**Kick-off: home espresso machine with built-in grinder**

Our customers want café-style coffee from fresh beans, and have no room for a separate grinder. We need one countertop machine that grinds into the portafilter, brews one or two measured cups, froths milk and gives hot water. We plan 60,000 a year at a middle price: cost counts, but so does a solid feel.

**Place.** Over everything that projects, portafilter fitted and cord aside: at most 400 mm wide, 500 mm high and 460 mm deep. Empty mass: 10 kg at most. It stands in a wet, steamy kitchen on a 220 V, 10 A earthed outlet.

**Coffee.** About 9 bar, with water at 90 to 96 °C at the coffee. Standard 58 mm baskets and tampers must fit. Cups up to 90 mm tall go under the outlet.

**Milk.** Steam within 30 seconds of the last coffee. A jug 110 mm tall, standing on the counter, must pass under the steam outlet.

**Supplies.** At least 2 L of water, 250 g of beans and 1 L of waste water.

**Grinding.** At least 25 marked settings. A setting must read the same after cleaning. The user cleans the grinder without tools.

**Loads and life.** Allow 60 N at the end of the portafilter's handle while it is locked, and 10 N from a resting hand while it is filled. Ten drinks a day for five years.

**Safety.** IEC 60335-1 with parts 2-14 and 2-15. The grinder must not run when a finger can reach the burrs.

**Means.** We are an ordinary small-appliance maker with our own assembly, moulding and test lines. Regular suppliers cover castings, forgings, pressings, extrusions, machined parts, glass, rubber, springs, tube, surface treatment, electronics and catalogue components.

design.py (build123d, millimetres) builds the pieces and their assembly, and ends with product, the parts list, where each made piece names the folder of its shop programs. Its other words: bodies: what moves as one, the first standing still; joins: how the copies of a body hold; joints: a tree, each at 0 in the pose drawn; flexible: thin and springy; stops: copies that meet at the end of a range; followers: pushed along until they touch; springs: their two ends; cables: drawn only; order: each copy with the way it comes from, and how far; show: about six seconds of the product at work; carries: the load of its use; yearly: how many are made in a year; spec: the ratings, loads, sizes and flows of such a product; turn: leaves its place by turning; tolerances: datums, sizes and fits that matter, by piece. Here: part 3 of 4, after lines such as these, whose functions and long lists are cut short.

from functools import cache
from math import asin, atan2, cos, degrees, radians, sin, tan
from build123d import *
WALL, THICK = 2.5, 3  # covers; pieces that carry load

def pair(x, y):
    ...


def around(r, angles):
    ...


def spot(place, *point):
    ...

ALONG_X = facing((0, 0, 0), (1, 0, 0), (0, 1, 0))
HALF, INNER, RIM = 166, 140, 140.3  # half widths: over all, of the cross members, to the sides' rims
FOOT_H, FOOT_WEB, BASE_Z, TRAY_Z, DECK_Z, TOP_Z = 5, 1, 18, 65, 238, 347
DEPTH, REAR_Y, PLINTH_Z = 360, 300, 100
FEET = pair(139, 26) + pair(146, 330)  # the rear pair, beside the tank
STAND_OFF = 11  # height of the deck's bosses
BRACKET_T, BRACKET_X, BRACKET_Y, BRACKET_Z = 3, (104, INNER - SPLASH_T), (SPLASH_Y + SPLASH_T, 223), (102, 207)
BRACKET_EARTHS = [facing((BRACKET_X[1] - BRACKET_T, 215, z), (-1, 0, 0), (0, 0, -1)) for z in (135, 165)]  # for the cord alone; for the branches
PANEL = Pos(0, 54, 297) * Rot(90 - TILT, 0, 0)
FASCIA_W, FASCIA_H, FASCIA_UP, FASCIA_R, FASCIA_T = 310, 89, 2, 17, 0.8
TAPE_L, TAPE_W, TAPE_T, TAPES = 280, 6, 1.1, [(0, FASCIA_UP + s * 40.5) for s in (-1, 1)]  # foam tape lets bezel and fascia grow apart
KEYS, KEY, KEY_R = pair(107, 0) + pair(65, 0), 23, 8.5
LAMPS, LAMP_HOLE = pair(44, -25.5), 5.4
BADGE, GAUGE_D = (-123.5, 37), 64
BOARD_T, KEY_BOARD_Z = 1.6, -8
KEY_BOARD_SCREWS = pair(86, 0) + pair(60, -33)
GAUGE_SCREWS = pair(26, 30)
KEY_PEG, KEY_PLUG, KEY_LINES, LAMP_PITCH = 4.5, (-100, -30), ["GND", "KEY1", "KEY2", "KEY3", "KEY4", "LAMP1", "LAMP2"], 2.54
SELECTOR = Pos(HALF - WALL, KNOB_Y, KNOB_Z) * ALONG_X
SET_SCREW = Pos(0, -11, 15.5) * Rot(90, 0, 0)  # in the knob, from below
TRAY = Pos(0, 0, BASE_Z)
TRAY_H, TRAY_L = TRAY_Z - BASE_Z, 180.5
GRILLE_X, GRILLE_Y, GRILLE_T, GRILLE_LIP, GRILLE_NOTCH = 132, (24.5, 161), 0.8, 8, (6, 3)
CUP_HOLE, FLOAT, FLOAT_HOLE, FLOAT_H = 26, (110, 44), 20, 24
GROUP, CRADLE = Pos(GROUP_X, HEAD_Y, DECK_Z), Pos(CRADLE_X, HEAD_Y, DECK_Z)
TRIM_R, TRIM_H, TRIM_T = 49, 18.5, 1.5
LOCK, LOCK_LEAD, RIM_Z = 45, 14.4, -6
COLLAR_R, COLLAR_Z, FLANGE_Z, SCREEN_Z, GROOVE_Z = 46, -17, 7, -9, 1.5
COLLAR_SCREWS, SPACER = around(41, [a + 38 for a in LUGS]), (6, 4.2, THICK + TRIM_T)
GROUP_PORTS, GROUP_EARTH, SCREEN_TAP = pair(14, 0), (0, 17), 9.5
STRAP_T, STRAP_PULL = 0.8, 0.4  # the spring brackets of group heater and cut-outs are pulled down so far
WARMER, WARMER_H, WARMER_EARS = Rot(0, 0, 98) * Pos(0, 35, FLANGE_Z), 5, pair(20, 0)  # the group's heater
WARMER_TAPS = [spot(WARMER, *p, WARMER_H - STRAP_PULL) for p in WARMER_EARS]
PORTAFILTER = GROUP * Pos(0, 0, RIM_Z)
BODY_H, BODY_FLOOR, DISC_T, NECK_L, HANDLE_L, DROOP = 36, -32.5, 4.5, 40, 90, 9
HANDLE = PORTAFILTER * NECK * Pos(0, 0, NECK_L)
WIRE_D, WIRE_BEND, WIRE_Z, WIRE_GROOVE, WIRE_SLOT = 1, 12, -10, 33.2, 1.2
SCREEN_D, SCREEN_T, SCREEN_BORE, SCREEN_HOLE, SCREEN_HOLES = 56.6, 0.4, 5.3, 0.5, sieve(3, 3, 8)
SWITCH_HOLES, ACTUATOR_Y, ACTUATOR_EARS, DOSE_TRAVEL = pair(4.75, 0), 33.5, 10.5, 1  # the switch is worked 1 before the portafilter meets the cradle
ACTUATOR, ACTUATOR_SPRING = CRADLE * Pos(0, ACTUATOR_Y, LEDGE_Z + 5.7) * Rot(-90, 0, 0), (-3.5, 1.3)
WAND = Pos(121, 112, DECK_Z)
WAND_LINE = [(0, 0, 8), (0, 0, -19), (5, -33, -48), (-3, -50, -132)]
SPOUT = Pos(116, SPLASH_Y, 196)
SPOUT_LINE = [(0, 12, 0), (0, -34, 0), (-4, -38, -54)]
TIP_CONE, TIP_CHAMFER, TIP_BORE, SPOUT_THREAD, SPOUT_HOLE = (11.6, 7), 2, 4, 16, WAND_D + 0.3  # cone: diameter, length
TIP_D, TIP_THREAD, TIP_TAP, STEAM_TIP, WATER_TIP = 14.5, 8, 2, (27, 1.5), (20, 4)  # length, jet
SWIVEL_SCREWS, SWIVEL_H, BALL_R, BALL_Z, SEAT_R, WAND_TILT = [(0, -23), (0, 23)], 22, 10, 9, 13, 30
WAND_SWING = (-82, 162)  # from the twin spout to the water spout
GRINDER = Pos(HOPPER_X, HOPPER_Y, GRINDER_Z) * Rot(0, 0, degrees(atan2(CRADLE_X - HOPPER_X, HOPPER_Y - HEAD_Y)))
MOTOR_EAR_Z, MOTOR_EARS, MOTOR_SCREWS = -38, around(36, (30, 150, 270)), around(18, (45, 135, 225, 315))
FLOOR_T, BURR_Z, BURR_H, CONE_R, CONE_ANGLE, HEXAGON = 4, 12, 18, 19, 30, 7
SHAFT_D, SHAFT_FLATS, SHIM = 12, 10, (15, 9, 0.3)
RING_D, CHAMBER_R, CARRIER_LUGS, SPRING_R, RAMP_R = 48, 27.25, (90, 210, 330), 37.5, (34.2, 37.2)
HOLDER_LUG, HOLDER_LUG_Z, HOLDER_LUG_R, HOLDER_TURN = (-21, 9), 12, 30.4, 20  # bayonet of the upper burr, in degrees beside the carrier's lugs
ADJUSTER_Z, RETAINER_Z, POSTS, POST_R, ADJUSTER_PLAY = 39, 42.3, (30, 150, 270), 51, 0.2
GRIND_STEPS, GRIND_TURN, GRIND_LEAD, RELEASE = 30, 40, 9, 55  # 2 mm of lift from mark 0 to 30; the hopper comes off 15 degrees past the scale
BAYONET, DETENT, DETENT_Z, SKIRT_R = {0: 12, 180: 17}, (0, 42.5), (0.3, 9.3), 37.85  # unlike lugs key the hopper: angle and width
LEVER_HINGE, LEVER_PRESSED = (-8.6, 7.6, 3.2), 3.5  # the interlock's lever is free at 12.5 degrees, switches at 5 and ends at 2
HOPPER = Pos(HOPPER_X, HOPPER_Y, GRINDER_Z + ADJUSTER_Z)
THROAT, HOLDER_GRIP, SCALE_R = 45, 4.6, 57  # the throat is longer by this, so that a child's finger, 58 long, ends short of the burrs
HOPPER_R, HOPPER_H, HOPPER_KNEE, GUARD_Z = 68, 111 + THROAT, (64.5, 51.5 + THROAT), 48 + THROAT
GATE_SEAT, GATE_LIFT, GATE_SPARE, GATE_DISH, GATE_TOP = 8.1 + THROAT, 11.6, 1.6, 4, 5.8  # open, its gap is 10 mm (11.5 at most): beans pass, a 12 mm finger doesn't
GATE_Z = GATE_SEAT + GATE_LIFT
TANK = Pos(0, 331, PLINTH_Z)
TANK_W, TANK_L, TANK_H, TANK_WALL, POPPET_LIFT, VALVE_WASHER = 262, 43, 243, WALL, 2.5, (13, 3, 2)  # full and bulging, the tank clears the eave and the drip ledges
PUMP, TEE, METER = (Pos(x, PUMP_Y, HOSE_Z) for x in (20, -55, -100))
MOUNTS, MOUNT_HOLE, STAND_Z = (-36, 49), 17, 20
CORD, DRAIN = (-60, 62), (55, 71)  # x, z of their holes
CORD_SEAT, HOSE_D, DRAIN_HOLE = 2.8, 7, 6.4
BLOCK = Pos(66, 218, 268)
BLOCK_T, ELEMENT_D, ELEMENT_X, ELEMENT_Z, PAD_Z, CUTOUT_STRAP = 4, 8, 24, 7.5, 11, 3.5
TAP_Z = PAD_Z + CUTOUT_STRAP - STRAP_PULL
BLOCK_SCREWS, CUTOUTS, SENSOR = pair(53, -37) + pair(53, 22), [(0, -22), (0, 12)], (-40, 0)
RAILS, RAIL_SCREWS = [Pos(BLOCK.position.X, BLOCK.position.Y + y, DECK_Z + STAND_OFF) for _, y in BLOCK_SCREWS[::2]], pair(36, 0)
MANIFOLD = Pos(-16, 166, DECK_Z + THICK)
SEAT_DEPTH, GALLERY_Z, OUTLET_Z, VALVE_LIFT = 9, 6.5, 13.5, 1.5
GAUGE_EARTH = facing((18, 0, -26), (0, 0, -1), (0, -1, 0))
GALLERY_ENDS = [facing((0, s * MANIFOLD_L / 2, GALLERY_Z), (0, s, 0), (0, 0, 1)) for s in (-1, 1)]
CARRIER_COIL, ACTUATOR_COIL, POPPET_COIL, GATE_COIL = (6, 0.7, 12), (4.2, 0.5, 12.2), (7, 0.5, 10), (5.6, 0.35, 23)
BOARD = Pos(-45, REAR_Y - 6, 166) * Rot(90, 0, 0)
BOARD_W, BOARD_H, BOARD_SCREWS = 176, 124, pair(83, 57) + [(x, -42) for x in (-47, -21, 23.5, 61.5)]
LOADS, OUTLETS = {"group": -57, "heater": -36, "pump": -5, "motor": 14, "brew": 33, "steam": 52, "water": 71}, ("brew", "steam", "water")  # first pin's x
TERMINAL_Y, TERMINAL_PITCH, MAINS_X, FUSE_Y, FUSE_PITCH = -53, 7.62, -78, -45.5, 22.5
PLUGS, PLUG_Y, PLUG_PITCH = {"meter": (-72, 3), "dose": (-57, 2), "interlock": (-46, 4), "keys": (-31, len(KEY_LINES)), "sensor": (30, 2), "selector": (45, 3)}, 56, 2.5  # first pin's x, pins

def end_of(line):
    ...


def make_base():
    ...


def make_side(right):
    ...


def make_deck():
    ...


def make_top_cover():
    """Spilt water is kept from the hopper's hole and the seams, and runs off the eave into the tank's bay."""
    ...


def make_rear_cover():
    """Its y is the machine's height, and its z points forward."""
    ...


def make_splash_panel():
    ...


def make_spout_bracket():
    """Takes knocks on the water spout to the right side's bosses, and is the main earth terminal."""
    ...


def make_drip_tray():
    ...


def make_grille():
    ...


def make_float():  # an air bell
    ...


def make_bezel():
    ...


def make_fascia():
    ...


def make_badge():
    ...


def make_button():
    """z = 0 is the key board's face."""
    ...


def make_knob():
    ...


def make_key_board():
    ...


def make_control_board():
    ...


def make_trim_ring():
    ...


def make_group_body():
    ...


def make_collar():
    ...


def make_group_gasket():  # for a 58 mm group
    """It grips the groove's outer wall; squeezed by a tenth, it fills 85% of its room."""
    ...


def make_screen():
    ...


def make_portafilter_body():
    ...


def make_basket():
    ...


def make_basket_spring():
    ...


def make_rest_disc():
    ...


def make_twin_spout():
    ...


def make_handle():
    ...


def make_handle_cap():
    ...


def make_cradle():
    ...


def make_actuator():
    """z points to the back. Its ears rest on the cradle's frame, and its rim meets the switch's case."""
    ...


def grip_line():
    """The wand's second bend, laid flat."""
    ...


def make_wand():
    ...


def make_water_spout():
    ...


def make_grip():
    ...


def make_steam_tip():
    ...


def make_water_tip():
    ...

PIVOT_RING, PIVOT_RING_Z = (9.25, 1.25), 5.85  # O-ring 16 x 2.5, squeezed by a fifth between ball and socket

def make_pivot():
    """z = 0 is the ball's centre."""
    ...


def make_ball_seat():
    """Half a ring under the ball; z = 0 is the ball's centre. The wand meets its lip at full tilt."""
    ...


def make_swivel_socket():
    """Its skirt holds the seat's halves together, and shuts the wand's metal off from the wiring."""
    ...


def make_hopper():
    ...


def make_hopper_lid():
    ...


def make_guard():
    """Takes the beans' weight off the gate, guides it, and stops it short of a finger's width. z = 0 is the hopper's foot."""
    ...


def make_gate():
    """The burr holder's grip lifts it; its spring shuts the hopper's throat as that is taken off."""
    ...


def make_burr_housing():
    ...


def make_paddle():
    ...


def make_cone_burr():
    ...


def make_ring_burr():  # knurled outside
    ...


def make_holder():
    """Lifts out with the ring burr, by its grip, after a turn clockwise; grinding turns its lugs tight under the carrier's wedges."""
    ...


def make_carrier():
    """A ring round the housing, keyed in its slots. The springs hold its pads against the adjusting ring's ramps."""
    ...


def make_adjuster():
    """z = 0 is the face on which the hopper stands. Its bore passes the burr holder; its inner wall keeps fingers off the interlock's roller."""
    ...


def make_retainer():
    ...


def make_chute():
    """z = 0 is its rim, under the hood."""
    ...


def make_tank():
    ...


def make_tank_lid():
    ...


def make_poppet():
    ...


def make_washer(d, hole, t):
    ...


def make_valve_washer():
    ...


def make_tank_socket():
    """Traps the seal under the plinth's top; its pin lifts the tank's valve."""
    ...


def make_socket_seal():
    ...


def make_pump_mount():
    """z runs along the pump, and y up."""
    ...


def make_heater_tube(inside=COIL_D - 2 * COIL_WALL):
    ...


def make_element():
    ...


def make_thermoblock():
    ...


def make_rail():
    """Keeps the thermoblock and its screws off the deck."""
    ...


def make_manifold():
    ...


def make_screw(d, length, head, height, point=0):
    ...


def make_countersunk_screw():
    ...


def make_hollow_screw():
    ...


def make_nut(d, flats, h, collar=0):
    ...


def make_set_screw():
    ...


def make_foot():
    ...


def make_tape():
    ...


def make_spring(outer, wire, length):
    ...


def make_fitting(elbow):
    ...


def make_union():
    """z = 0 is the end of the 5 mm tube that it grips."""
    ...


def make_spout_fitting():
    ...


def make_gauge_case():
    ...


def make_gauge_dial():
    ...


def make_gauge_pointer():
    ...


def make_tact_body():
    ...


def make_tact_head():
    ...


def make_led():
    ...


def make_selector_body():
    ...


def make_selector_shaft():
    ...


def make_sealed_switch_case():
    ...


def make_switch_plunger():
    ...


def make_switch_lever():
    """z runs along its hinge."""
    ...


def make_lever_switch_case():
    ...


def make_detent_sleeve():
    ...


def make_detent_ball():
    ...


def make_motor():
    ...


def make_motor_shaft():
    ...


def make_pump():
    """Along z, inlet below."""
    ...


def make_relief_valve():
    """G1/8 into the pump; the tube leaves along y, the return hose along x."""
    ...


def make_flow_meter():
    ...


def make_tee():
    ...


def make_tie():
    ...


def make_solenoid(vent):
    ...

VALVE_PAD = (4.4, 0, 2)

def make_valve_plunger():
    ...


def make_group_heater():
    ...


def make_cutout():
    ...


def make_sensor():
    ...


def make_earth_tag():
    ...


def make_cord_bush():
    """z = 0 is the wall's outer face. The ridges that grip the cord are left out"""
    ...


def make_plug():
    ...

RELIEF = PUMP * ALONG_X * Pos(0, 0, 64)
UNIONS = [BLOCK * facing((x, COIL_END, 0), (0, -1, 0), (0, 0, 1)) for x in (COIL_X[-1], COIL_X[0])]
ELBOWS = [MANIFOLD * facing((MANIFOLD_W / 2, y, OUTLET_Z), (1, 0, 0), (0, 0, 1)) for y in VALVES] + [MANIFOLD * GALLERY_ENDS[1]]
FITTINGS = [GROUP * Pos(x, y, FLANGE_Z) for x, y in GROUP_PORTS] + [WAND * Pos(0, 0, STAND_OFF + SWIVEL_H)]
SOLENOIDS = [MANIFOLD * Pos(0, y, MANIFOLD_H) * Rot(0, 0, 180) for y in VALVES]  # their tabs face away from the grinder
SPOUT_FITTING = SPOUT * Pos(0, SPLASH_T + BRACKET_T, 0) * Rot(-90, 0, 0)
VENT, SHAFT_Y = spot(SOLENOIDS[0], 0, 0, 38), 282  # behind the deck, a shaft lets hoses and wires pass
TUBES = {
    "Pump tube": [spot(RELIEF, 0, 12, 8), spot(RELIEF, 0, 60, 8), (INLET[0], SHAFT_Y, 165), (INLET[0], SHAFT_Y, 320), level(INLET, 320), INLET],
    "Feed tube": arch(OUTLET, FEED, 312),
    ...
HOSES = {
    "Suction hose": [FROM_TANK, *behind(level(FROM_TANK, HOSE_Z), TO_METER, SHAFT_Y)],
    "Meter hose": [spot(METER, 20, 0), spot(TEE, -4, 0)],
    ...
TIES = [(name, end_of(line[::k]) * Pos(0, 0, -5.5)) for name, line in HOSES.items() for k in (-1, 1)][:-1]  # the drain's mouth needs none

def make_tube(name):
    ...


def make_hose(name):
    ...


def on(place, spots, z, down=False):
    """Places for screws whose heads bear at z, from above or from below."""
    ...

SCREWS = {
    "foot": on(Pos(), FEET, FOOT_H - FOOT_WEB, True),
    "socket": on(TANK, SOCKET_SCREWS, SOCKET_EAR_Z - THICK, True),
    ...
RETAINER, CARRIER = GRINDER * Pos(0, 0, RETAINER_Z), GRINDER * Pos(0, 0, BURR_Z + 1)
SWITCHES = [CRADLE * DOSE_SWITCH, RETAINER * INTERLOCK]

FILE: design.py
DETENT_NOSE, DETENT_SET = RETAINER * Pos(*DETENT, DETENT_Z[0]) * Rot(180, 0, 0), 0.17  # in a groove, the ball is still pressed in so far
KEY_PLACES = on(PANEL, KEYS, KEY_BOARD_Z)
BURR_SPRINGS = on(GRINDER, around(SPRING_R, CARRIER_LUGS), BURR_Z + THICK)

THERMOSTATS = [p * Rot(0, 0, 90) for p in on(BLOCK, CUTOUTS, PAD_Z)]
BALL, GATE = WAND * Pos(0, 0, BALL_Z), HOPPER * Pos(0, 0, GATE_Z)
PADS = [p * Pos(0, 0, -SEAT_DEPTH - 0.1) for p in SOLENOIDS]
EARTH_TAGS = [*BRACKET_EARTHS, BLOCK * Pos(-SENSOR[0], 0, TAP_Z) * Rot(0, 0, 90), GROUP * Pos(*GROUP_EARTH, FLANGE_Z) * Rot(0, 0, 90), PANEL * GAUGE_EARTH]
CORD_BUSH = Pos(CORD[0], REAR_Y + CORD_SEAT, CORD[1]) * Rot(-90, 0, 0)
PLUG = Pos(CORD[0], DEPTH + 80, 11) * Rot(-90, 0, 0)
GRIP, GRIP_LINE = grip_line()

if __name__ == "__main__":
    screw, small_screw, switch_screw = make_screw(3.5, 13, 6.6, 2.9, 2.8), make_screw(2.9, 8, 5.5, 2.4, 2.3), make_screw(2.2, 13, 4.2, 1.8, 1.8)
    group_screw, interlock_screw, block_screw, motor_screw = make_screw(4, 20, 8, 3.1), make_screw(2, 12, 4, 1.6), make_screw(3, 5, 5.6, 2.4), make_countersunk_screw()
    foot, mount, button, tact_body, tact_head, led, trim = make_foot(), make_pump_mount(), make_button(), make_tact_body(), make_tact_head(), make_led(), make_trim_ring()
    tag, tie, tape, burr_spring, cutout = make_earth_tag(), make_tie(), make_tape(), make_spring(*CARRIER_COIL), make_cutout()
    spacer, seat, rail, pad, interlock_nut = make_washer(*SPACER), make_ball_seat(), make_rail(), make_washer(*VALVE_PAD), make_nut(2, 4, 1.6)
    fitting, elbow, union, solenoid, plunger = make_fitting(False), make_fitting(True), make_union(), make_solenoid(False), make_valve_plunger()
    assembly = Compound(children=[
        Pos() * make_base(),  # Base-1

        *[p * foot for p in on(Pos(), FEET, FOOT_H)],  # Foot
        Pos(-RIM, 0, 0) * ALONG_X * make_side(False),  # Left side-1
        Pos(RIM, 0, 0) * ALONG_X * make_side(True),  # Right side-1
        Pos(0, 0, DECK_Z) * make_deck(),  # Deck-1
        Pos(0, 0, TOP_Z) * make_top_cover(),  # Top cover-1
        Pos(0, REAR_Y, 0) * Rot(90, 0, 0) * make_rear_cover(),  # Rear cover-1
        Pos() * make_splash_panel(),  # Splash panel-1
        Pos() * make_spout_bracket(),  # Spout bracket-1
        TRAY * make_drip_tray(),  # Drip tray-1
        TRAY * Pos(0, 0, TRAY_H - GRILLE_T) * make_grille(),  # Grille-1
        TRAY * Pos(*FLOAT, WALL) * make_float(),  # Float-1
        PANEL * make_bezel(),  # Bezel-1
        *[p * tape for p in on(PANEL, TAPES, -FASCIA_T - TAPE_T)],  # Fascia tape
        PANEL * Pos(0, 0, -FASCIA_T) * make_fascia(),  # Fascia-1
        PANEL * Pos(*BADGE) * make_badge(),  # Badge-1
        PANEL * Pos(0, 0, KEY_BOARD_Z - BOARD_T) * make_key_board(),  # Key board-1
        *[p * button for p in KEY_PLACES],  # Button
        *[p * tact_body for p in KEY_PLACES],  # Key switch
        *[p * tact_head for p in KEY_PLACES],  # Key switch head
        *[p * led for p in on(PANEL, LAMPS, KEY_BOARD_Z)],  # Lamp
        PANEL * make_gauge_case(),  # Gauge case-1
        PANEL * make_gauge_dial(),  # Gauge dial-1
        PANEL * Rot(0, 0, 216) * make_gauge_pointer(),  # Gauge pointer-1
        PANEL * Pos(0, 0, 1) * make_washer(54, 0, 1.5),  # Gauge window-1
        SELECTOR * make_knob(),  # Knob-1
        SELECTOR * SET_SCREW * make_set_screw(),  # Set screw-1
        SELECTOR * make_selector_body(),  # Selector switch-1
        SELECTOR * make_selector_shaft(),  # Selector shaft-1
        SELECTOR * Pos(0, 0, WALL) * make_nut(10, 14, 2.5),  # Selector nut-1
        *[p * trim for p in (GROUP, CRADLE)],  # Trim ring
        GROUP * make_group_body(),  # Group body-1
        GROUP * make_collar(),  # Group collar-1
        GROUP * make_group_gasket(),  # Group gasket-1
        GROUP * Pos(0, 0, SCREEN_Z - SCREEN_T) * make_screen(),  # Shower screen-1
        GROUP * Pos(0, 0, SCREEN_Z - SCREEN_T) * Rot(180, 0, 0) * make_screw(5, 8, 9.5, 2.75),  # Screen screw-1
        *[p * group_screw for p in on(GROUP, COLLAR_SCREWS, FLANGE_Z)],  # Group screw
        *[p * spacer for p in on(GROUP, COLLAR_SCREWS, -TRIM_T)],  # Group spacer
        GROUP * WARMER * make_group_heater(),  # Group heater-1
        PORTAFILTER * make_portafilter_body(),  # Portafilter body-1
        PORTAFILTER * make_basket(),  # Basket-1
        PORTAFILTER * Pos(0, 0, WIRE_Z) * make_basket_spring(),  # Basket spring-1
        PORTAFILTER * Pos(0, 0, -BODY_H) * make_rest_disc(),  # Rest disc-1
        PORTAFILTER * Pos(0, 0, -BODY_H - DISC_T) * make_twin_spout(),  # Twin spout-1
        PORTAFILTER * Pos(0, 0, BODY_FLOOR) * make_hollow_screw(),  # Hollow screw-1
        HANDLE * make_handle(),  # Handle-1
        HANDLE * Pos(0, 0, 4) * make_screw(8, 16, 13, 8),  # Handle bolt-1
        HANDLE * Pos(0, 0, HANDLE_L) * make_handle_cap(),  # Handle cap-1
        CRADLE * make_cradle(),  # Cradle-1
        ACTUATOR * make_actuator(),  # Actuator-1
        ACTUATOR * Pos(*ACTUATOR_SPRING, 2) * make_spring(*ACTUATOR_COIL),  # Actuator spring-1
        SWITCHES[0] * make_sealed_switch_case(),  # Microswitch-1
        SWITCHES[0] * make_switch_plunger(),  # Microswitch plunger-1
        SWITCHES[1] * make_lever_switch_case(),  # Interlock switch-1
        SWITCHES[1] * Pos(*LEVER_HINGE) * Rot(0, 0, LEVER_PRESSED) * make_switch_lever(),  # Interlock lever-1
        WAND * make_wand(),  # Steam wand-1
        WAND * GRIP * make_grip(),  # Wand grip-1
        WAND * end_of(WAND_LINE) * make_steam_tip(),  # Steam tip-1
        BALL * make_pivot(),  # Wand pivot-1
        BALL * Pos(0, 0, PIVOT_RING_Z) * Torus(*PIVOT_RING),  # Pivot O-ring-1
        *[BALL * Rot(0, 0, a) * seat for a in (0, 180)],  # Ball seat
        WAND * Pos(0, 0, STAND_OFF) * make_swivel_socket(),  # Swivel socket-1
        FITTINGS[2] * make_washer(6, 5, -6),  # Swivel insert-1
        SPOUT * make_water_spout(),  # Water spout-1
        SPOUT * end_of(SPOUT_LINE) * make_water_tip(),  # Water tip-1
        SPOUT * Rot(90, 0, 0) * make_nut(10, 14, 3),  # Spout nut-1
        SPOUT_FITTING * make_spout_fitting(),  # Spout fitting-1
        GRINDER * make_motor(),  # Gear motor-1
        GRINDER * make_motor_shaft(),  # Motor shaft-1
        GRINDER * make_burr_housing(),  # Burr housing-1
        *[p * motor_screw for p in on(GRINDER, MOTOR_SCREWS, FLOOR_T)],  # Motor screw
        GRINDER * make_chute(),  # Chute-1
        GRINDER * Pos(0, 0, FLOOR_T + 0.5) * make_paddle(),  # Paddle wheel-1
        GRINDER * Pos(0, 0, BURR_Z - SHIM[2]) * make_washer(*SHIM),  # Burr shim-1
        GRINDER * Pos(0, 0, BURR_Z) * make_cone_burr(),  # Cone burr-1
        GRINDER * Pos(0, 0, BURR_Z + BURR_H) * make_nut(5, 8, 4.7, 1.5),  # Lock nut-1
        CARRIER * make_ring_burr(),  # Ring burr-1
        CARRIER * make_holder(),  # Burr holder-1
        CARRIER * make_carrier(),  # Burr carrier-1
        *[p * burr_spring for p in BURR_SPRINGS],  # Carrier spring
        GRINDER * Pos(0, 0, ADJUSTER_Z) * make_adjuster(),  # Adjusting ring-1
        RETAINER * make_retainer(),  # Retainer-1
        DETENT_NOSE * make_detent_sleeve(),  # Detent sleeve-1
        DETENT_NOSE * Pos(0, 0, -DETENT_SET) * make_detent_ball(),  # Detent ball-1
        HOPPER * make_hopper(),  # Hopper-1
        HOPPER * Pos(0, 0, HOPPER_H - 2) * make_hopper_lid(),  # Hopper lid-1
        HOPPER * make_guard(),  # Finger guard-1
        GATE * make_gate(),  # Bean gate-1
        GATE * Pos(0, 0, GATE_TOP) * make_spring(*GATE_COIL),  # Gate spring-1
        TANK * make_tank(),  # Tank-1
        TANK * Pos(0, 0, TANK_H) * make_tank_lid(),  # Tank lid-1
        TANK * make_poppet(),  # Poppet-1
        TANK * Pos(0, 0, TANK_WALL + POPPET_LIFT) * make_valve_washer(),  # Valve washer-1
        TANK * Pos(0, 0, -POPPET_COIL[2]) * make_spring(*POPPET_COIL),  # Poppet spring-1
        TANK * make_tank_socket(),  # Tank socket-1
        TANK * Pos(0, 0, -12) * make_socket_seal(),  # Socket seal-1
        METER * make_flow_meter(),  # Flow meter-1
        TEE * make_tee(),  # Hose tee-1
        PUMP * ALONG_X * make_pump(),  # Pump-1
        *[PUMP * ALONG_X * Pos(0, 0, z) * mount for z in MOUNTS],  # Pump mount
        RELIEF * make_relief_valve(),  # Overpressure valve-1
        *[p * rail for p in RAILS],  # Heater rail
        BLOCK * make_thermoblock(),  # Thermoblock-1
        BLOCK * make_heater_tube(),  # Heater tube-1
        BLOCK * make_element(),  # Heating element-1
        THERMOSTATS[0] * cutout,  # Thermostat-1
        THERMOSTATS[1] * cutout,  # Thermal fuse-1
        BLOCK * Pos(*SENSOR, TAP_Z) * make_sensor(),  # Temperature sensor-1
        *[p * block_screw for t in THERMOSTATS for p in on(t, pair(12, 0), CUTOUT_STRAP - STRAP_PULL + STRAP_T)],  # Block screw
        *[GROUP * Pos(x, y, z + STRAP_T) * block_screw for x, y, z in WARMER_TAPS],  # Block screw
        *[p * tag for p in EARTH_TAGS],  # Earth tag
        *[p * Pos(0, 0, 0.8) * block_screw for p in EARTH_TAGS],  # Earth screw
        MANIFOLD * make_manifold(),  # Manifold-1
        MANIFOLD * GALLERY_ENDS[0] * make_screw(5, 4, 8, 2.5),  # Gallery plug-1
        SOLENOIDS[0] * make_solenoid(True),  # Brew valve-1
        SOLENOIDS[0] * plunger,  # Brew plunger-1
        PADS[0] * pad,  # Brew pad-1
        *[p * solenoid for p in SOLENOIDS[1:]],  # Outlet valve
        *[p * plunger for p in SOLENOIDS[1:]],  # Outlet plunger
        *[p * pad for p in PADS[1:]],  # Outlet pad
        *[p * fitting for p in FITTINGS],  # Straight fitting
        *[p * elbow for p in ELBOWS],  # Elbow fitting
        *[p * union for p in UNIONS],  # Elbow union
        make_tube("Pump tube"),  # Pump tube-1
        make_tube("Feed tube"),  # Feed tube-1
        make_tube("Brew tube"),  # Brew tube-1
        make_tube("Gauge tube"),  # Gauge tube-1
        make_tube("Steam tube"),  # Steam tube-1
        make_tube("Water tube"),  # Water tube-1
        make_hose("Suction hose"),  # Suction hose-1
        make_hose("Meter hose"),  # Meter hose-1
        make_hose("Inlet hose"),  # Inlet hose-1
        make_hose("Return hose"),  # Return hose-1
        make_hose("Drain hose"),  # Drain hose-1
        *[p * tie for _, p in TIES],  # Hose tie
        BOARD * make_control_board(),  # Control board-1
        CORD_BUSH * make_cord_bush(),  # Cord bush-1
        PLUG * make_plug(),  # Mains plug-1
        *[p * screw for places in SCREWS.values() for p in places],  # Screw
        *[p * small_screw for p in on(PANEL, GAUGE_SCREWS + KEY_BOARD_SCREWS, KEY_BOARD_Z - BOARD_T, True) + on(BOARD, BOARD_SCREWS, BOARD_T)],  # Board screw
        *[p * switch_screw for p in on(SWITCHES[0], SWITCH_HOLES, 6.4)],  # Switch screw
        *[p * interlock_screw for p in on(SWITCHES[1], SWITCH_HOLES, 6.4)],  # Interlock screw
        *[p * interlock_nut for p in on(SWITCHES[1], SWITCH_HOLES, -THICK, True)],  # Interlock nut
    ])


def made(name, material, finish, **more):
    return {name: {"folder": name.lower().replace(" ", "_"), "material": material, "finish": finish, **more}}


def bought(name, what, material=None, finish=None, grams=None, **more):
    return {name: {"bought": what, **{k: v for k, v in (("material", material), ("finish", finish), ("grams", grams)) if v}, **more}}


def thread(male, d, pitch, a, b):
    """a and b are points, or heights on the piece's z axis."""
    return {"male": male, "d": d, "pitch": pitch, **{k: list(p) if isinstance(p, tuple) else [0, 0, p] for k, p in (("from", a), ("to", b))}}


def copies(name, first, last):
    return [f"{name}-{n}" for n in range(first, last + 1)]


def screws(kind):
    before = sum(len(SCREWS[k]) for k in list(SCREWS)[:list(SCREWS).index(kind)])
    return copies("Screw", before + 1, before + len(SCREWS[kind]))


def way(place, *direction):
    return tuple(Vector(spot(place, *direction)) - place.position)


def put(names, direction=None, travel=30, **more):
    names = [n if n[-1].isdigit() or n[0] == "@" else n + "-1" for n in ([names] if isinstance(names, str) else names)]
    return {"put": names, **({"from": direction, "travel": travel} if direction else {}), **more}


def side_screws(kind, *onward):
    return [put(screws(kind)[k::2], path=[[x, 0, 0], *onward]) for k, x in enumerate((16, -16))]


def earth(n, direction):
    return [put(f"Earth {piece}-{n}", direction, 15) for piece in ("tag", "screw")]


def joint(name, kind, at, axis, span=None, parent="frame", **more):
    return {"name": name, "type": kind, "on": parent, "moves": name, "at": at, "axis": axis, **({"range": span} if span else {}), **more}


def cable(colour, *points, d=2):
    ways = [tuple((Vector(points[min(k + 1, len(points) - 1)]) - Vector(points[max(k - 1, 0)])).normalized()) for k in range(len(points))]
    return {"d": d, "finish": colour + " plastic", "through": [["frame", p, w] for p, w in zip(points, ways)]}


def board_lead(x, y, via, end, colour, d):
    """From a pad of the control board, clear of its parts, to a terminal; by way of the shaft if that lies in the head."""
    start, above, clear = (spot(BOARD, x, y, z) for z in (BOARD_T, 18, 32))
    shaft = [(clear[0], SHAFT_Y - 8, 232), (clear[0], SHAFT_Y, 270)] if via[0][2] > DECK_Z else []
    return cable(colour, start, above, clear, *shaft, *via, end, d=d)


def load(name, ends, *via):
    return [board_lead(LOADS[name] + k * TERMINAL_PITCH, TERMINAL_Y, [tuple(Vector(p) + (2.5 * k, 0, 0)) for p in via], end, colour, 2)
            for k, (end, colour) in enumerate(zip(ends, ("brown", "blue")))]

def signal(name, ends, *via):
    return [board_lead(PLUGS[name][0] + k * PLUG_PITCH, PLUG_Y, [tuple(Vector(p) + (1.3 * k, 0, 0)) for p in via], end, "white", 1.1) for k, end in enumerate(ends)]


CORD_END = spot(CORD_BUSH, 0, 0, -13)
MAIN_EARTH, BRANCH_EARTH, BLOCK_EARTH, BREW_EARTH, DIAL_EARTH = [spot(p, 10, 0, 0.8) for p in EARTH_TAGS]
ELEMENT_ENDS = [spot(BLOCK, s * ELEMENT_X, -38, 36) for s in (-1, 1)]
TABS = [[spot(t, 0, y, 22) for y in (-4.5, 4.5)] for t in THERMOSTATS]
COIL_TABS = [[spot(p, -18, y, 32) for y in (-5, 5)] for p in SOLENOIDS]
EARTH_WIRES = [  # the cord's core has a screw of its own on the bracket; pump and motor are ends of their own branches
    [CORD_END, (-45, 262, 92), (40, 250, 98), (122, 222, 108), MAIN_EARTH],
    [BRANCH_EARTH, (120, 215, 142), spot(PUMP, 6, 0, 62), spot(PUMP, 0, 0, 33)],
    [BRANCH_EARTH, (120, 212, 146), (20, 210, 135), spot(GRINDER, 6, 12, -146), spot(GRINDER, 0, 12, -122)],
    [BRANCH_EARTH, (126, 228, 148), (127, 270, 185), (126, SHAFT_Y, 255), (116, 262, 296), BLOCK_EARTH],
    [BLOCK_EARTH, (118, 226, 298), (118, 170, 296), (72, 156, 280), (60, 149, 260), BREW_EARTH],
    [BREW_EARTH, (60, 143, 262), (60, 118, 276), (40, 98, 282), DIAL_EARTH],
]
HARNESS = [  # silicone wires, 0.75 mm2 and more at mains voltage; their plugs, receptacles and ties are left out
    cable("black", spot(PLUG, 0, 0, 0), (CORD[0], DEPTH + 45, 22), *[spot(CORD_BUSH, 0, 0, z) for z in (70, 38, 2)], CORD_END, d=6.8),
    *[board_lead(MAINS_X + k * TERMINAL_PITCH, TERMINAL_Y, [spot(CORD_BUSH, 0, -4, -28)], CORD_END, c, 2.4) for k, c in enumerate(("blue", "brown"))],
    *[cable("green", *points, d=2.4) for points in EARTH_WIRES],
    *load("motor", [spot(GRINDER, x, 0, -122) for x in (-10, 10)], spot(GRINDER, 0, 16, -146)),
    *load("pump", [spot(PUMP, 0, y, 33) for y in (-10, 10)], spot(PUMP, -6, 0, 56)),
    *[c for name, tabs in zip(OUTLETS, COIL_TABS) for c in load(name, tabs, (-8, 255, 285), (-2, 222, 312), (0, tabs[0][1], 318))],
    *load("group", [spot(GROUP * WARMER, x, 6, WARMER_H + 8) for x in (-4, 4)], (-8, 255, 280), (14, 215, 304), (16, 160, 304), (17, 116, 280)),
    *load("heater", [TABS[1][1], ELEMENT_ENDS[0]], (44, 262, 312)),
    cable("brown", TABS[1][0], spot(BLOCK, 0, -4, 40), TABS[0][1]),
    cable("brown", TABS[0][0], spot(BLOCK, 14, -34, 44), ELEMENT_ENDS[1]),
    *signal("meter", [spot(METER, x, 0, 14) for x in (-2.5, 0, 2.5)], spot(METER, -20, 20, 90)),
    *signal("dose", [spot(SWITCHES[0], x, -3.9, 7.5) for x in (-8, 8)], (-36, 256, 270), (-42, 176, 262), spot(CRADLE, 23.5, 46, 2), spot(CRADLE, 23.5, 48, -16), spot(CRADLE, 12, 59, -38)),
    *signal("interlock", [spot(SWITCHES[1], x, -3.9, 7.5) for x in (-8, 8)], (-4, 250, 316), (-4, 222, 338)),
    *signal("keys", [spot(PANEL, KEY_PLUG[0] + k * PLUG_PITCH, KEY_PLUG[1], KEY_BOARD_Z - BOARD_T) for k in range(PLUGS["keys"][1])], (-128, 255, 275), (-130, 170, 272), (-112, 85, 266)),
    *signal("sensor", [spot(BLOCK, SENSOR[0] + x, 0, TAP_Z + 7) for x in (-1, 1)], (20, 255, 302)),
    *signal("selector", [spot(SELECTOR, x, y, -20.5) for x, y in around(10.75, (0, 120, 240))], (30, 272, 300), (124, 250, 300), (128, 150, 301)),
]

UP, DOWN, FRONT, BACK, LEFT, RIGHT, OUT, IN = (0, 0, 1), (0, 0, -1), (0, -1, 0), (0, 1, 0), (-1, 0, 0), (1, 0, 0), way(PANEL, 0, 0, 1), way(PANEL, 0, 0, -1)
CREAM, BLACK, STEEL, NYLON, ACETAL = "#e9dfc6 plastic", "#1c1c1e plastic", "stainless steel 304", "PA6-GF30", "acetal (POM)"
GAUGE, TACT = "panel pressure gauge 63, 0 to 20 bar, 4 mm push-in port", "tactile switch 12 x 12 x 7.3, surface mount, square head, 2.6 N"
ROTARY, MICRO = "mode selector switch 26 mm, on-off-on with detents, 1 pole, 30 V 0.3 A, M10x0.75 bush", "sealed snap switch 19.8 x 10.2 x 6.4, IP67, pin plunger, 1 NO, potted leads, 30 V 0.1 A"
MOTOR, PLUNGER = "planetary gear motor 52 mm, 220 V 150 W with rectifier and thermal protector, 450 rpm, 2 N m", "ball plunger M4 x 9, slot, stainless, stroke 0.8, 4 to 9 N"
LEVER = "snap switch 19.8 x 10.2 x 6.4, roller lever 16, 1 NO, angled solder tags, 30 V 0.5 A"
THREE_WAY, TWO_WAY = (f"solenoid valve {ways}, closed at rest, 220 V 9 W, 20 bar, 180 C, M12x1 stem, FKM pad" for ways in ("3/2", "2/2"))
M5 = [thread(True, 5, 0.8, 0, -4)]
VALVE_THREAD = [thread(True, 12, 1, 0, -5)]
WAND_END, SPOUT_END = end_of(WAND_LINE), end_of(SPOUT_LINE)

product = {
    "name": "Espresso machine with grinder",
    "yearly": 60000,
    "pieces": {
        **made("Base", "PP-GF30", BLACK), **made("Left side", "ABS V0", CREAM), **made("Right side", "ABS V0", CREAM), **made("Deck", "PA6-GF30 V0", BLACK),
        **made("Top cover", "PC-ABS V0", CREAM), **made("Rear cover", "ABS V0", CREAM), **made("Splash panel", STEEL, "polished stainless steel"),
        **made("Spout bracket", STEEL, "stainless steel", threads=[thread(False, 3, 0.5, spot(p, 0, 0), spot(p, 0, 0, -BRACKET_T)) for p in BRACKET_EARTHS]),
        **made("Drip tray", "ABS", CREAM), **made("Grille", STEEL, "polished stainless steel"), **made("Float", "PP", "red plastic"),
        **made("Bezel", "ABS", "chrome"), **made("Fascia", "steel DC01", "#e9dfc6 paint"), **made("Badge", "ABS", "dark grey plastic"), **made("Button", "ABS", "chrome"),
        **made("Knob", "ABS", CREAM), **made("Key board", "FR4", "green circuit board"), **made("Control board", "FR4", "green circuit board"),
        **made("Trim ring", "PC-ABS", "chrome"), **made("Group body", "aluminium A380", "grey paint"), **made("Group collar", "aluminium A380", "aluminium"),
        **made("Group gasket", "silicone", "grey rubber"), **made("Shower screen", STEEL, "stainless steel"),
        **made("Portafilter body", STEEL, "polished stainless steel"), **made("Basket", STEEL, "stainless steel"), **made("Basket spring", "stainless spring steel 301", "stainless steel", flexible=True),
        **made("Rest disc", "PPS-GF40", BLACK), **made("Twin spout", STEEL, "polished stainless steel"), **made("Handle", NYLON, BLACK), **made("Handle cap", "ABS", BLACK),
        **made("Cradle", "ABS", BLACK), **made("Actuator", ACETAL, "dark grey plastic"), **made("Actuator spring", STEEL, "stainless steel"),
        **made("Steam wand", STEEL, "polished stainless steel", threads=[thread(True, 10, 1, spot(WAND_END, 0, 0, -TIP_THREAD), WAND_LINE[-1])]),
        **made("Water spout", STEEL, "polished stainless steel", threads=[thread(True, 10, 1, spot(SPOUT_END, 0, 0, -TIP_THREAD), SPOUT_LINE[-1]), thread(True, 10, 1, SPOUT_LINE[0], (0, SPOUT_LINE[0][1] - SPOUT_THREAD, 0))]),
        **made("Steam tip", "stainless steel 303", "polished stainless steel", threads=[thread(False, 10, 1, -TIP_THREAD, TIP_TAP)]),
        **made("Water tip", "stainless steel 303", "polished stainless steel", threads=[thread(False, 10, 1, -TIP_THREAD, TIP_TAP)]),
        **made("Wand grip", "silicone", "black rubber"), **made("Wand pivot", STEEL, "stainless steel"), **made("Swivel socket", "PPS-GF40", BLACK), **made("Ball seat", "PPS-GF40", BLACK),
        **made("Burr housing", NYLON, BLACK), **made("Chute", "ABS", BLACK), **made("Paddle wheel", ACETAL, "white plastic"),
        **made("Cone burr", "stainless steel 420", "stainless steel"), **made("Ring burr", "stainless steel 420", "stainless steel"), **made("Burr holder", NYLON, BLACK), **made("Burr carrier", NYLON, BLACK),
        **made("Carrier spring", STEEL, "stainless steel"), **made("Adjusting ring", ACETAL, BLACK), **made("Retainer", NYLON, BLACK),
        **made("Hopper", "SAN", "clear smoke grey"), **made("Hopper lid", "SAN", "#4a4d50 plastic"), **made("Finger guard", "ABS", BLACK),
        **made("Bean gate", ACETAL, BLACK), **made("Gate spring", STEEL, "stainless steel"),
        **made("Tank", "SAN", "clear"), **made("Tank lid", "PP", BLACK), **made("Poppet", ACETAL, "white plastic"), **made("Valve washer", "silicone", "white rubber"),
        **made("Poppet spring", STEEL, "stainless steel"), **made("Tank socket", "PP", BLACK), **made("Socket seal", "silicone", "white rubber"), **made("Pump mount", "rubber EPDM", "black rubber"),
        **made("Thermoblock", "aluminium A380", "aluminium"), **made("Heater tube", STEEL, "stainless steel"), **made("Heater rail", "PPS-GF40", BLACK), **made("Manifold", "PPS-GF40", BLACK),
        **bought("Foot", "rubber foot 18 x 5, screwed, with a moulded-in washer", "rubber", "black rubber", 1.2),
        **bought("Fascia tape", "double-sided acrylic foam tape 6 x 1.1, cut to 280", "foam", "grey foam", 1.4),
        **bought("Key switch", TACT, "pa6", BLACK, 0.85), **bought("Key switch head", TACT, "pom", "grey plastic", 0.12), **bought("Lamp", "LED 5 mm, white, smoked lens, 3 V 10 mA", "epoxy", "dark grey plastic", 0.3),
        **bought("Gauge case", GAUGE, "brass", "chrome", 85, threads=[thread(False, 3, 0.5, spot(GAUGE_EARTH, 0, 0), spot(GAUGE_EARTH, 0, 0, -6))]), **bought("Gauge dial", GAUGE, "aluminium", "white paint", 2.4),
        **bought("Gauge pointer", GAUGE, "aluminium", "red paint", 0.2), **bought("Gauge window", GAUGE, "glass", "clear", 8),
        **bought("Selector switch", ROTARY, "pa6", BLACK, 9.5, threads=[thread(True, 10, 0.75, 0.5, 8)]), **bought("Selector shaft", ROTARY, "pa6", "white plastic", 0.8),
        **bought("Selector nut", "panel nut M10x0.75", "brass", "nickel", 2.1, threads=[thread(False, 10, 0.75, 0, 2.5)]),
        **bought("Microswitch", MICRO, "pbt", BLACK, 1.6), **bought("Microswitch plunger", MICRO, "pbt", "red plastic", 0.02),
        **bought("Interlock switch", LEVER, "pbt", BLACK, 1.6), **bought("Interlock lever", LEVER, "stainless spring steel 301", "stainless steel", 0.25),
        **bought("Hollow screw", "vented screw M8 x 16, bore 4.5, stainless", STEEL, "stainless steel", 6, threads=[thread(True, 8, 1.25, 0, -16)]),
        **bought("Pivot O-ring", "ORING 16x2.5", "rubber EPDM"), **bought("Swivel insert", "INSERT M5x6"),
        **bought("Spout nut", "thin nut M10x1, 14 across flats, stainless", STEEL, "stainless steel", 2, threads=[thread(False, 10, 1, 0, 3)]),
        **bought("Spout fitting", "push-in fitting, female M10x1, 4 mm tube, 20 bar, 180 C", STEEL, "stainless steel", 12, threads=[thread(False, 10, 1, 0, 8.4)]),
        **bought("Straight fitting", "push-in fitting M5, 4 mm tube, 20 bar, 180 C", STEEL, "stainless steel", 7, threads=M5),
        **bought("Elbow fitting", "push-in elbow M5, 4 mm tube, 20 bar, 180 C", STEEL, "stainless steel", 10, threads=M5),
        **bought("Gallery plug", "blanking plug M5 with captive seal, stainless, 20 bar", STEEL, "stainless steel", 1.6, threads=M5),
        **bought("Elbow union", "elbow union, 5 mm compression to 4 mm push-in, 20 bar, 180 C", STEEL, "stainless steel", 12),
        **bought("Gear motor", MOTOR, "steel", "zinc steel", 850, threads=[thread(False, 4, 0.7, (x, y, 0), (x, y, -9)) for x, y in MOTOR_SCREWS]),
        **bought("Motor shaft", MOTOR, "stainless steel 420", "stainless steel", 20, threads=[thread(True, 5, 0.8, BURR_Z + BURR_H - 1, BURR_Z + BURR_H + 7.5)]),
        **bought("Lock nut", "ISO7040 M5", STEEL, "stainless steel"),
        **bought("Burr shim", "shim ring DIN 988 9 x 15 x 0.3", STEEL, "stainless steel", 0.3),  # chosen from 0.1 to 0.5 to set the finest gap
        **bought("Detent sleeve", PLUNGER, "stainless steel 303", "stainless steel", 0.67, threads=[thread(True, 4, 0.7, -9, 0)]), **bought("Detent ball", PLUNGER, "stainless steel 420", "stainless steel", 0.06),
        **bought("Flow meter", "turbine flow meter with Hall sensor, 5 V, 0.05 to 0.8 L/min", "pom", "white plastic", 25),
        **bought("Hose tee", "tee for 4 mm hose", "pom", "white plastic", 0.6), **bought("Hose tie", "cable tie 2.5 x 100, heat-stabilised nylon, 80 N", "pa66", "white plastic", 0.1, flexible=True),
        **bought("Pump", "vibration pump 220 V 48 W, 15 bar, with diode and thermal fuse", "pa6", "red plastic", 430, threads=[thread(False, 9.73, 0.907, 55, 64)]),
        **bought("Overpressure valve", "overpressure valve 9 bar, G1/8", STEEL, "stainless steel", 35, threads=[thread(True, 9.73, 0.907, 0, -8)]),
        **bought("Heating element", "sheathed heating element 220 V 1400 W, 8 mm, for casting in", STEEL, "stainless steel", 60),
        **bought("Group heater", "PTC heater 220 V 60 W, self-limiting at 100 C, insulated, in an aluminium case with spring bracket", "aluminium", "aluminium", 9),
        **bought("Group spacer", "spacer sleeve 6 x 4.2 x 4.5", STEEL, "stainless steel", 0.5),  # the group's screws clamp metal on metal
        **bought("Thermostat", "self-resetting snap-disc thermostat 170 C, 250 V 10 A, spring bracket, upright tabs", "steatite ceramic", "white ceramic", 8),
        **bought("Thermal fuse", "one-shot disc thermal fuse, 210 C, 10 A", "steatite ceramic", "white ceramic", 8),
        **bought("Temperature sensor", "NTC sensor 100k with M3 stud", "brass", "brass", 2, threads=[thread(True, 3, 0.5, 0, -5)]),
        **bought("Earth tag", "toothed locking ring terminal M3, for the earth wire", "copper", "tinned", 0.6),
        **bought("Brew valve", THREE_WAY, STEEL, BLACK, 80, threads=VALVE_THREAD), **bought("Brew plunger", THREE_WAY, "stainless steel 430", "stainless steel", 5), **bought("Brew pad", THREE_WAY, "rubber FKM", "black rubber", 0.06),
        **bought("Outlet valve", TWO_WAY, STEEL, BLACK, 80, threads=VALVE_THREAD), **bought("Outlet plunger", TWO_WAY, "stainless steel 430", "stainless steel", 5), **bought("Outlet pad", TWO_WAY, "rubber FKM", "black rubber", 0.06),
        **{name: {"bought": "PTFE tube 4 x 2, 20 bar", "material": "PTFE", "finish": "white plastic", "flexible": True} for name in TUBES},
        **{name: {"bought": "silicone hose 7 x 4", "material": "silicone", "finish": "white rubber", "flexible": True} for name in HOSES},
        **bought("Cord bush", "strain relief bushing, hole 12 x 10.8, round cord 6.8", "pa6", BLACK, 1.4), **bought("Mains plug", "earthed mains plug 250 V 10 A, moulded on its cord", "pvc", BLACK, 45),
        **bought("Screw", "TAPPING 3.5x13", STEEL, "stainless steel"), **bought("Board screw", "TAPPING 2.9x8"), **bought("Switch screw", "TAPPING 2.2x13"),
        # Machine screws and the ball plunger come with a dry nylon patch; at the earths and on the heaters, toothed tags and spring brackets keep them tight instead
        # The wetted threads have a food-grade sealant
        **bought("Earth screw", "ISO7045 M3x5", STEEL, "stainless steel"), **bought("Set screw", "ISO4026 M3x8"), **bought("Interlock screw", "ISO7045 M2x12"), **bought("Interlock nut", "ISO4032 M2"),
        **bought("Group screw", "ISO7045 M4x20", STEEL, "stainless steel"), **bought("Block screw", "ISO7045 M3x5", STEEL, "stainless steel"),
        **bought("Motor screw", "ISO10642 M4x10", STEEL, "stainless steel"), **bought("Screen screw", "ISO7380 M5x8", STEEL, "stainless steel"), **bought("Handle bolt", "ISO4762 M8x16", STEEL, "stainless steel"),
    },
    "bodies": {
        "frame": ["Base-1"],
        "tray": ["Drip tray-1", "Grille-1"], "float": ["Float-1"],
        "knob": ["Knob-1", "Set screw-1", "Selector shaft-1"], "pointer": ["Gauge pointer-1"],
        **{name: [f"Button-{n}", f"Key switch head-{n}"] for n, name in enumerate(("power key", "two cups key", "grind key", "one cup key"), 1)},
        "portafilter": [n + "-1" for n in ("Portafilter body", "Basket", "Basket spring", "Rest disc", "Twin spout", "Hollow screw", "Handle", "Handle bolt", "Handle cap")],
        "actuator": ["Actuator-1"], "dose switch": ["Microswitch plunger-1"], "interlock": ["Interlock lever-1"],
        "wand": [n + "-1" for n in ("Wand pivot", "Steam wand", "Wand grip", "Steam tip")],
        "cone": ["Motor shaft-1", "Paddle wheel-1", "Burr shim-1", "Cone burr-1", "Lock nut-1"], "carrier": ["Burr carrier-1"], "upper burr": ["Burr holder-1", "Ring burr-1"],
        "grind": ["Adjusting ring-1"], "detent": ["Detent ball-1"], "hopper": ["Hopper-1", "Finger guard-1", "Hopper lid-1"], "gate": ["Bean gate-1"],
        "tank": ["Tank-1", "Tank lid-1"], "poppet": ["Poppet-1", "Valve washer-1"],
        "brew": ["Brew plunger-1", "Brew pad-1"], "steam": ["Outlet plunger-1", "Outlet pad-1"], "water": ["Outlet plunger-2", "Outlet pad-2"],
    },
    "joins": [[a if a[-1].isdigit() else a + "-1", b if b[-1].isdigit() else b + "-1", how] for a, b, how in [
        *[(tape, face, "glue") for tape in copies("Fascia tape", 1, 2) for face in ("Bezel", "Fascia")],
        ("Badge", "Fascia", "glue"),  # elastic adhesive film
        *[(f"Button-{n}", f"Key switch head-{n}", "press") for n in (1, 2, 3, 4)],
        *[(c, "Key board", "solder") for c in copies("Key switch", 1, 4) + copies("Lamp", 1, 2)],
        ("Grille", "Drip tray", "rests"), ("Hopper lid", "Hopper", "rests"), ("Tank lid", "Tank", "rests"),
        ("Finger guard", "Hopper", "glue"),  # food-grade epoxy, under the legs and round the pegs
        ("Group gasket", "Group body", "press"), ("Handle cap", "Handle", "glue"),
        ("Basket spring", "Basket", "clamp"),  # the wire holds it by friction, and it pulls out by hand
        ("Steam wand", "Wand pivot", "solder"),  # silver brazed by torch
        ("Swivel insert", "Swivel socket", "press"),  # knurled, and melted in; the fitting seals on the plastic round it
        ("Wand grip", "Steam wand", "press"), ("Burr holder", "Ring burr", "overmould"), ("Socket seal", "Tank socket", "press"),
        ("Pump mount-1", "Pump", "press"), ("Pump mount-2", "Pump", "press"), ("Cord bush", "Base", "snap"),
        ("Thermoblock", "Heater tube", "overmould"), ("Thermoblock", "Heating element", "overmould"),  # cast round them
        *[(union, "Heater tube", "crimp") for union in copies("Elbow union", 1, 2)],  # a nut closes an olive on the tube
        *[(f"Hose tie-{n}", hose, "clamp") for n, (hose, _) in enumerate(TIES, 1)],
        *[(name, end, "press") for name, ends in {  # the fittings' toothed collets and O-rings hold the tubes; the hoses are stretched on
            "Pump tube": ("Overpressure valve", "Elbow union-1"), "Feed tube": ("Elbow union-2", "Elbow fitting-4"), "Brew tube": ("Elbow fitting-1", "Straight fitting-1"),
            "Gauge tube": ("Straight fitting-2", "Gauge case"), "Steam tube": ("Elbow fitting-2", "Straight fitting-3"), "Water tube": ("Elbow fitting-3", "Spout fitting"),
            "Suction hose": ("Tank socket", "Flow meter"), "Meter hose": ("Flow meter", "Hose tee"), "Inlet hose": ("Hose tee", "Pump"),
            "Return hose": ("Hose tee", "Overpressure valve"), "Drain hose": ("Brew valve", "Base")}.items() for end in ends],
    ]],

    "joints": [
        joint("tray", "slide", spot(TRAY, 0, 90), FRONT, [0, TRAY_L + 5], comes_out=True),
        joint("float", "slide", spot(TRAY, *FLOAT, WALL), UP, [0, TRAY_H - GRILLE_T - WALL - FLOAT_H], "tray", holds_by="load"),
        joint("knob", "hinge", spot(SELECTOR, 0, 0), RIGHT, [-30, 30], holds_by=["Selector shaft-1", "Selector switch-1"]),
        joint("pointer", "hinge", spot(PANEL, 0, 0), IN, [0, 252], holds_by="load"),
        *[joint(name, "slide", spot(p, 0, 0), IN, [0, 0.3]) for name, p in zip(("power key", "two cups key", "grind key", "one cup key"), KEY_PLACES)],
        joint("portafilter", "screw", spot(PORTAFILTER, 0, 0), UP, [-LOCK, 0], pitch=LOCK_LEAD, comes_out=True, holds_by=["Basket-1", "Group gasket-1"]),
        joint("actuator", "slide", spot(ACTUATOR, 0, 0), BACK, [0, DOSE_TRAVEL]),  # the portafilter's bowl pushes it, when that lies in the cradle
        joint("dose switch", "slide", spot(SWITCHES[0], -2.5, 8.9, 3.2), BACK, [0, DOSE_TRAVEL]),
        joint("interlock", "hinge", spot(SWITCHES[1], *LEVER_HINGE), UP, [2 - LEVER_PRESSED, 12.5 - LEVER_PRESSED]),
        joint("wand", "ball", spot(BALL, 0, 0), UP, {"tilt": [-WAND_TILT, 10], "lean": [-WAND_TILT, 10], "turn": list(WAND_SWING)}, holds_by=["Pivot O-ring-1", "Wand pivot-1"]),
        joint("cone", "hinge", spot(GRINDER, 0, 0), UP),
        joint("grind", "hinge", spot(HOPPER, 0, 0), UP, [-GRIND_TURN, RELEASE], holds_by=["Detent ball-1", "Adjusting ring-1"]),
        joint("carrier", "slide", spot(CARRIER, 0, 0), UP, [-GRIND_TURN * GRIND_LEAD / 360, RELEASE * GRIND_LEAD / 360]),
        joint("upper burr", "screw", spot(CARRIER, 0, 0), UP, [-HOLDER_TURN, 0], "carrier", pitch=-GRIND_LEAD, comes_out=True, after={"grind": RELEASE, "hopper": 90 + THROAT}),
        joint("detent", "slide", spot(RETAINER, *DETENT), UP, [-DETENT_SET, 0.8 - DETENT_SET]),
        joint("hopper", "slide", spot(HOPPER, 0, 0), UP, [0, 90 + THROAT], "grind", comes_out=True, holds_by="hand", after={"grind": RELEASE}),  # lifted by hand, it falls back
        joint("gate", "slide", spot(GATE, 0, 0), UP, [-GATE_LIFT, GATE_SPARE], "hopper"),
        joint("tank", "slide", spot(TANK, 0, 0), UP, [0, TANK_H + 20], comes_out=True),
        joint("poppet", "slide", spot(TANK, 0, 0), DOWN, [0, POPPET_LIFT], "tank"),
        *[joint(name, "slide", spot(p, 0, 0), UP, [0, VALVE_LIFT]) for name, p in zip(OUTLETS, SOLENOIDS)],  # their coils lift them, on the keys' or the knob's signal
    ],
    "stops": [
        {"joint": "tray", "at": 0, "between": ["Drip tray-1", "Base-1"]},
        {"joint": "tank", "at": 0, "between": ["Tank-1", "Base-1"]}, {"joint": "hopper", "at": 0, "between": ["Hopper-1", "Adjusting ring-1"]},
        {"joint": "grind", "at": -GRIND_TURN, "between": ["Adjusting ring-1", "Burr housing-1"]}, {"joint": "grind", "at": RELEASE, "between": ["Adjusting ring-1", "Burr housing-1"]},
        {"joint": "gate", "at": -GATE_LIFT, "between": ["Bean gate-1", "Hopper-1"]}, {"joint": "gate", "at": GATE_SPARE, "between": ["Bean gate-1", "Finger guard-1"]},
        {"joint": "actuator", "at": 0, "between": ["Actuator-1", "Cradle-1"]}, {"joint": "actuator", "at": DOSE_TRAVEL, "between": ["Actuator-1", "Microswitch-1"]},
    ],
    "followers": [
        {"joint": "carrier", "between": ["Burr carrier-1", "Adjusting ring-1"], "toward": 1},
        {"joint": "detent", "between": ["Detent ball-1", "Adjusting ring-1"], "toward": -1},
        {"joint": "dose switch", "between": ["Microswitch plunger-1", "Actuator-1"], "toward": -1},
        {"joint": "interlock", "between": ["Interlock lever-1", "Hopper-1"], "toward": 1},
        {"joint": "gate", "between": ["Bean gate-1", "Burr holder-1"], "toward": -1},
        {"joint": "poppet", "between": ["Poppet-1", "Tank socket-1"], "toward": 1},
    ],
    "springs": [
        *[{"copy": f"Carrier spring-{n}", "from": ["frame", spot(p, 0, 0)], "to": ["carrier", spot(p, 0, 0, CARRIER_COIL[2])]} for n, p in enumerate(BURR_SPRINGS, 1)],
        {"copy": "Actuator spring-1", "from": ["actuator", spot(ACTUATOR, *ACTUATOR_SPRING, 2)], "to": ["frame", spot(ACTUATOR, *ACTUATOR_SPRING, 2 + ACTUATOR_COIL[2])]},
        {"copy": "Gate spring-1", "from": ["gate", spot(GATE, 0, 0, GATE_TOP)], "to": ["hopper", spot(GATE, 0, 0, GATE_TOP + GATE_COIL[2])]},
        {"copy": "Poppet spring-1", "from": ["poppet", spot(TANK, 0, 0, -POPPET_COIL[2])], "to": ["tank", spot(TANK, 0, 0)]},
    ],
    "cables": HARNESS,
    "order": [
        put("Base"), put(copies("Foot", 1, 4), DOWN), put(screws("foot"), DOWN), put("Cord bush", BACK, 70),
        {"group": "socket", "steps": [put("Tank socket"), put("Socket seal", UP)]}, put("@socket", DOWN, 100), put(screws("socket"), DOWN, 100),
        {"group": "pump", "steps": [put("Pump"), put("Pump mount-1", LEFT), put("Pump mount-2", RIGHT), put("Overpressure valve", RIGHT), put("Inlet hose", LEFT), put("Hose tee", LEFT), put("Meter hose", LEFT)]},
        put("@pump", UP, 90), put(screws("pump"), UP), put("Flow meter", path=[[-12, 0, 0], [0, 0, 90]]), put(screws("meter"), UP),
        *[put(name, in_place="threaded") for name in ("Suction hose", "Return hose")], put(copies("Hose tie", 1, 8), in_place="tied"),
        {"group": "side", "steps": [put("Right side"), put(["Selector switch", "Selector shaft"], LEFT, 50), put("Selector nut", RIGHT), put("Knob", RIGHT), put("Set screw", DOWN)]},
        put("Left side", LEFT), put("@side", RIGHT, 50), *side_screws("base"),
        {"group": "splash", "steps": [put("Water spout"), put("Water tip", way(SPOUT_END, 0, 0, 1)), put("Spout nut", BACK), put("Splash panel", BACK), put("Spout bracket", BACK, 50), put("Spout fitting", BACK, 50)]},
        put("@splash", UP, 300), *side_screws("splash"), *earth(1, LEFT), *earth(2, LEFT),
        {"group": "wand", "steps": [put("Steam wand"), put("Wand pivot", UP), put("Wand grip", along="Steam wand-1"), put("Steam tip", way(WAND_END, 0, 0, 1))]},
        {"group": "heater", "steps": [put(["Heater tube", "Heating element"]), put("Thermoblock", UP), put(copies("Elbow union", 1, 2), FRONT),
                                      put(["Thermostat", "Thermal fuse", "Temperature sensor"], UP), put(copies("Block screw", 1, 4), UP), *earth(3, UP)]},
        {"group": "valves", "steps": [put("Manifold"), put(copies("Elbow fitting", 1, 3), RIGHT), put("Elbow fitting-4", BACK), put("Gallery plug", FRONT), put(["Brew valve", "Brew plunger", "Brew pad"], UP),
                                      *[put([f"Outlet {part}-{n}" for part in ("valve", "plunger", "pad")], UP) for n in (1, 2)]]},
        {"group": "cradle", "steps": [put("Cradle"), put("Actuator", BACK), put("Actuator spring", BACK), put(["Microswitch-1", "Microswitch plunger-1"], BACK), put(copies("Switch screw", 1, 2), UP, 15)]},
        {"group": "housing", "steps": [put("Burr housing"), put("Chute", DOWN), put(screws("chute"), UP)]},
        {"group": "ring burr", "steps": [put("Ring burr"), put("Burr holder", UP)]},
        {"group": "retainer", "steps": [put("Retainer"), put(["Detent sleeve", "Detent ball"], UP), put(["Interlock switch", "Interlock lever"], UP), put(copies("Interlock screw", 1, 2), UP), put(copies("Interlock nut", 1, 2), DOWN)]},
        {"group": "swivel", "steps": [put("Swivel socket"), put("Swivel insert", UP), put("Pivot O-ring", DOWN)]},
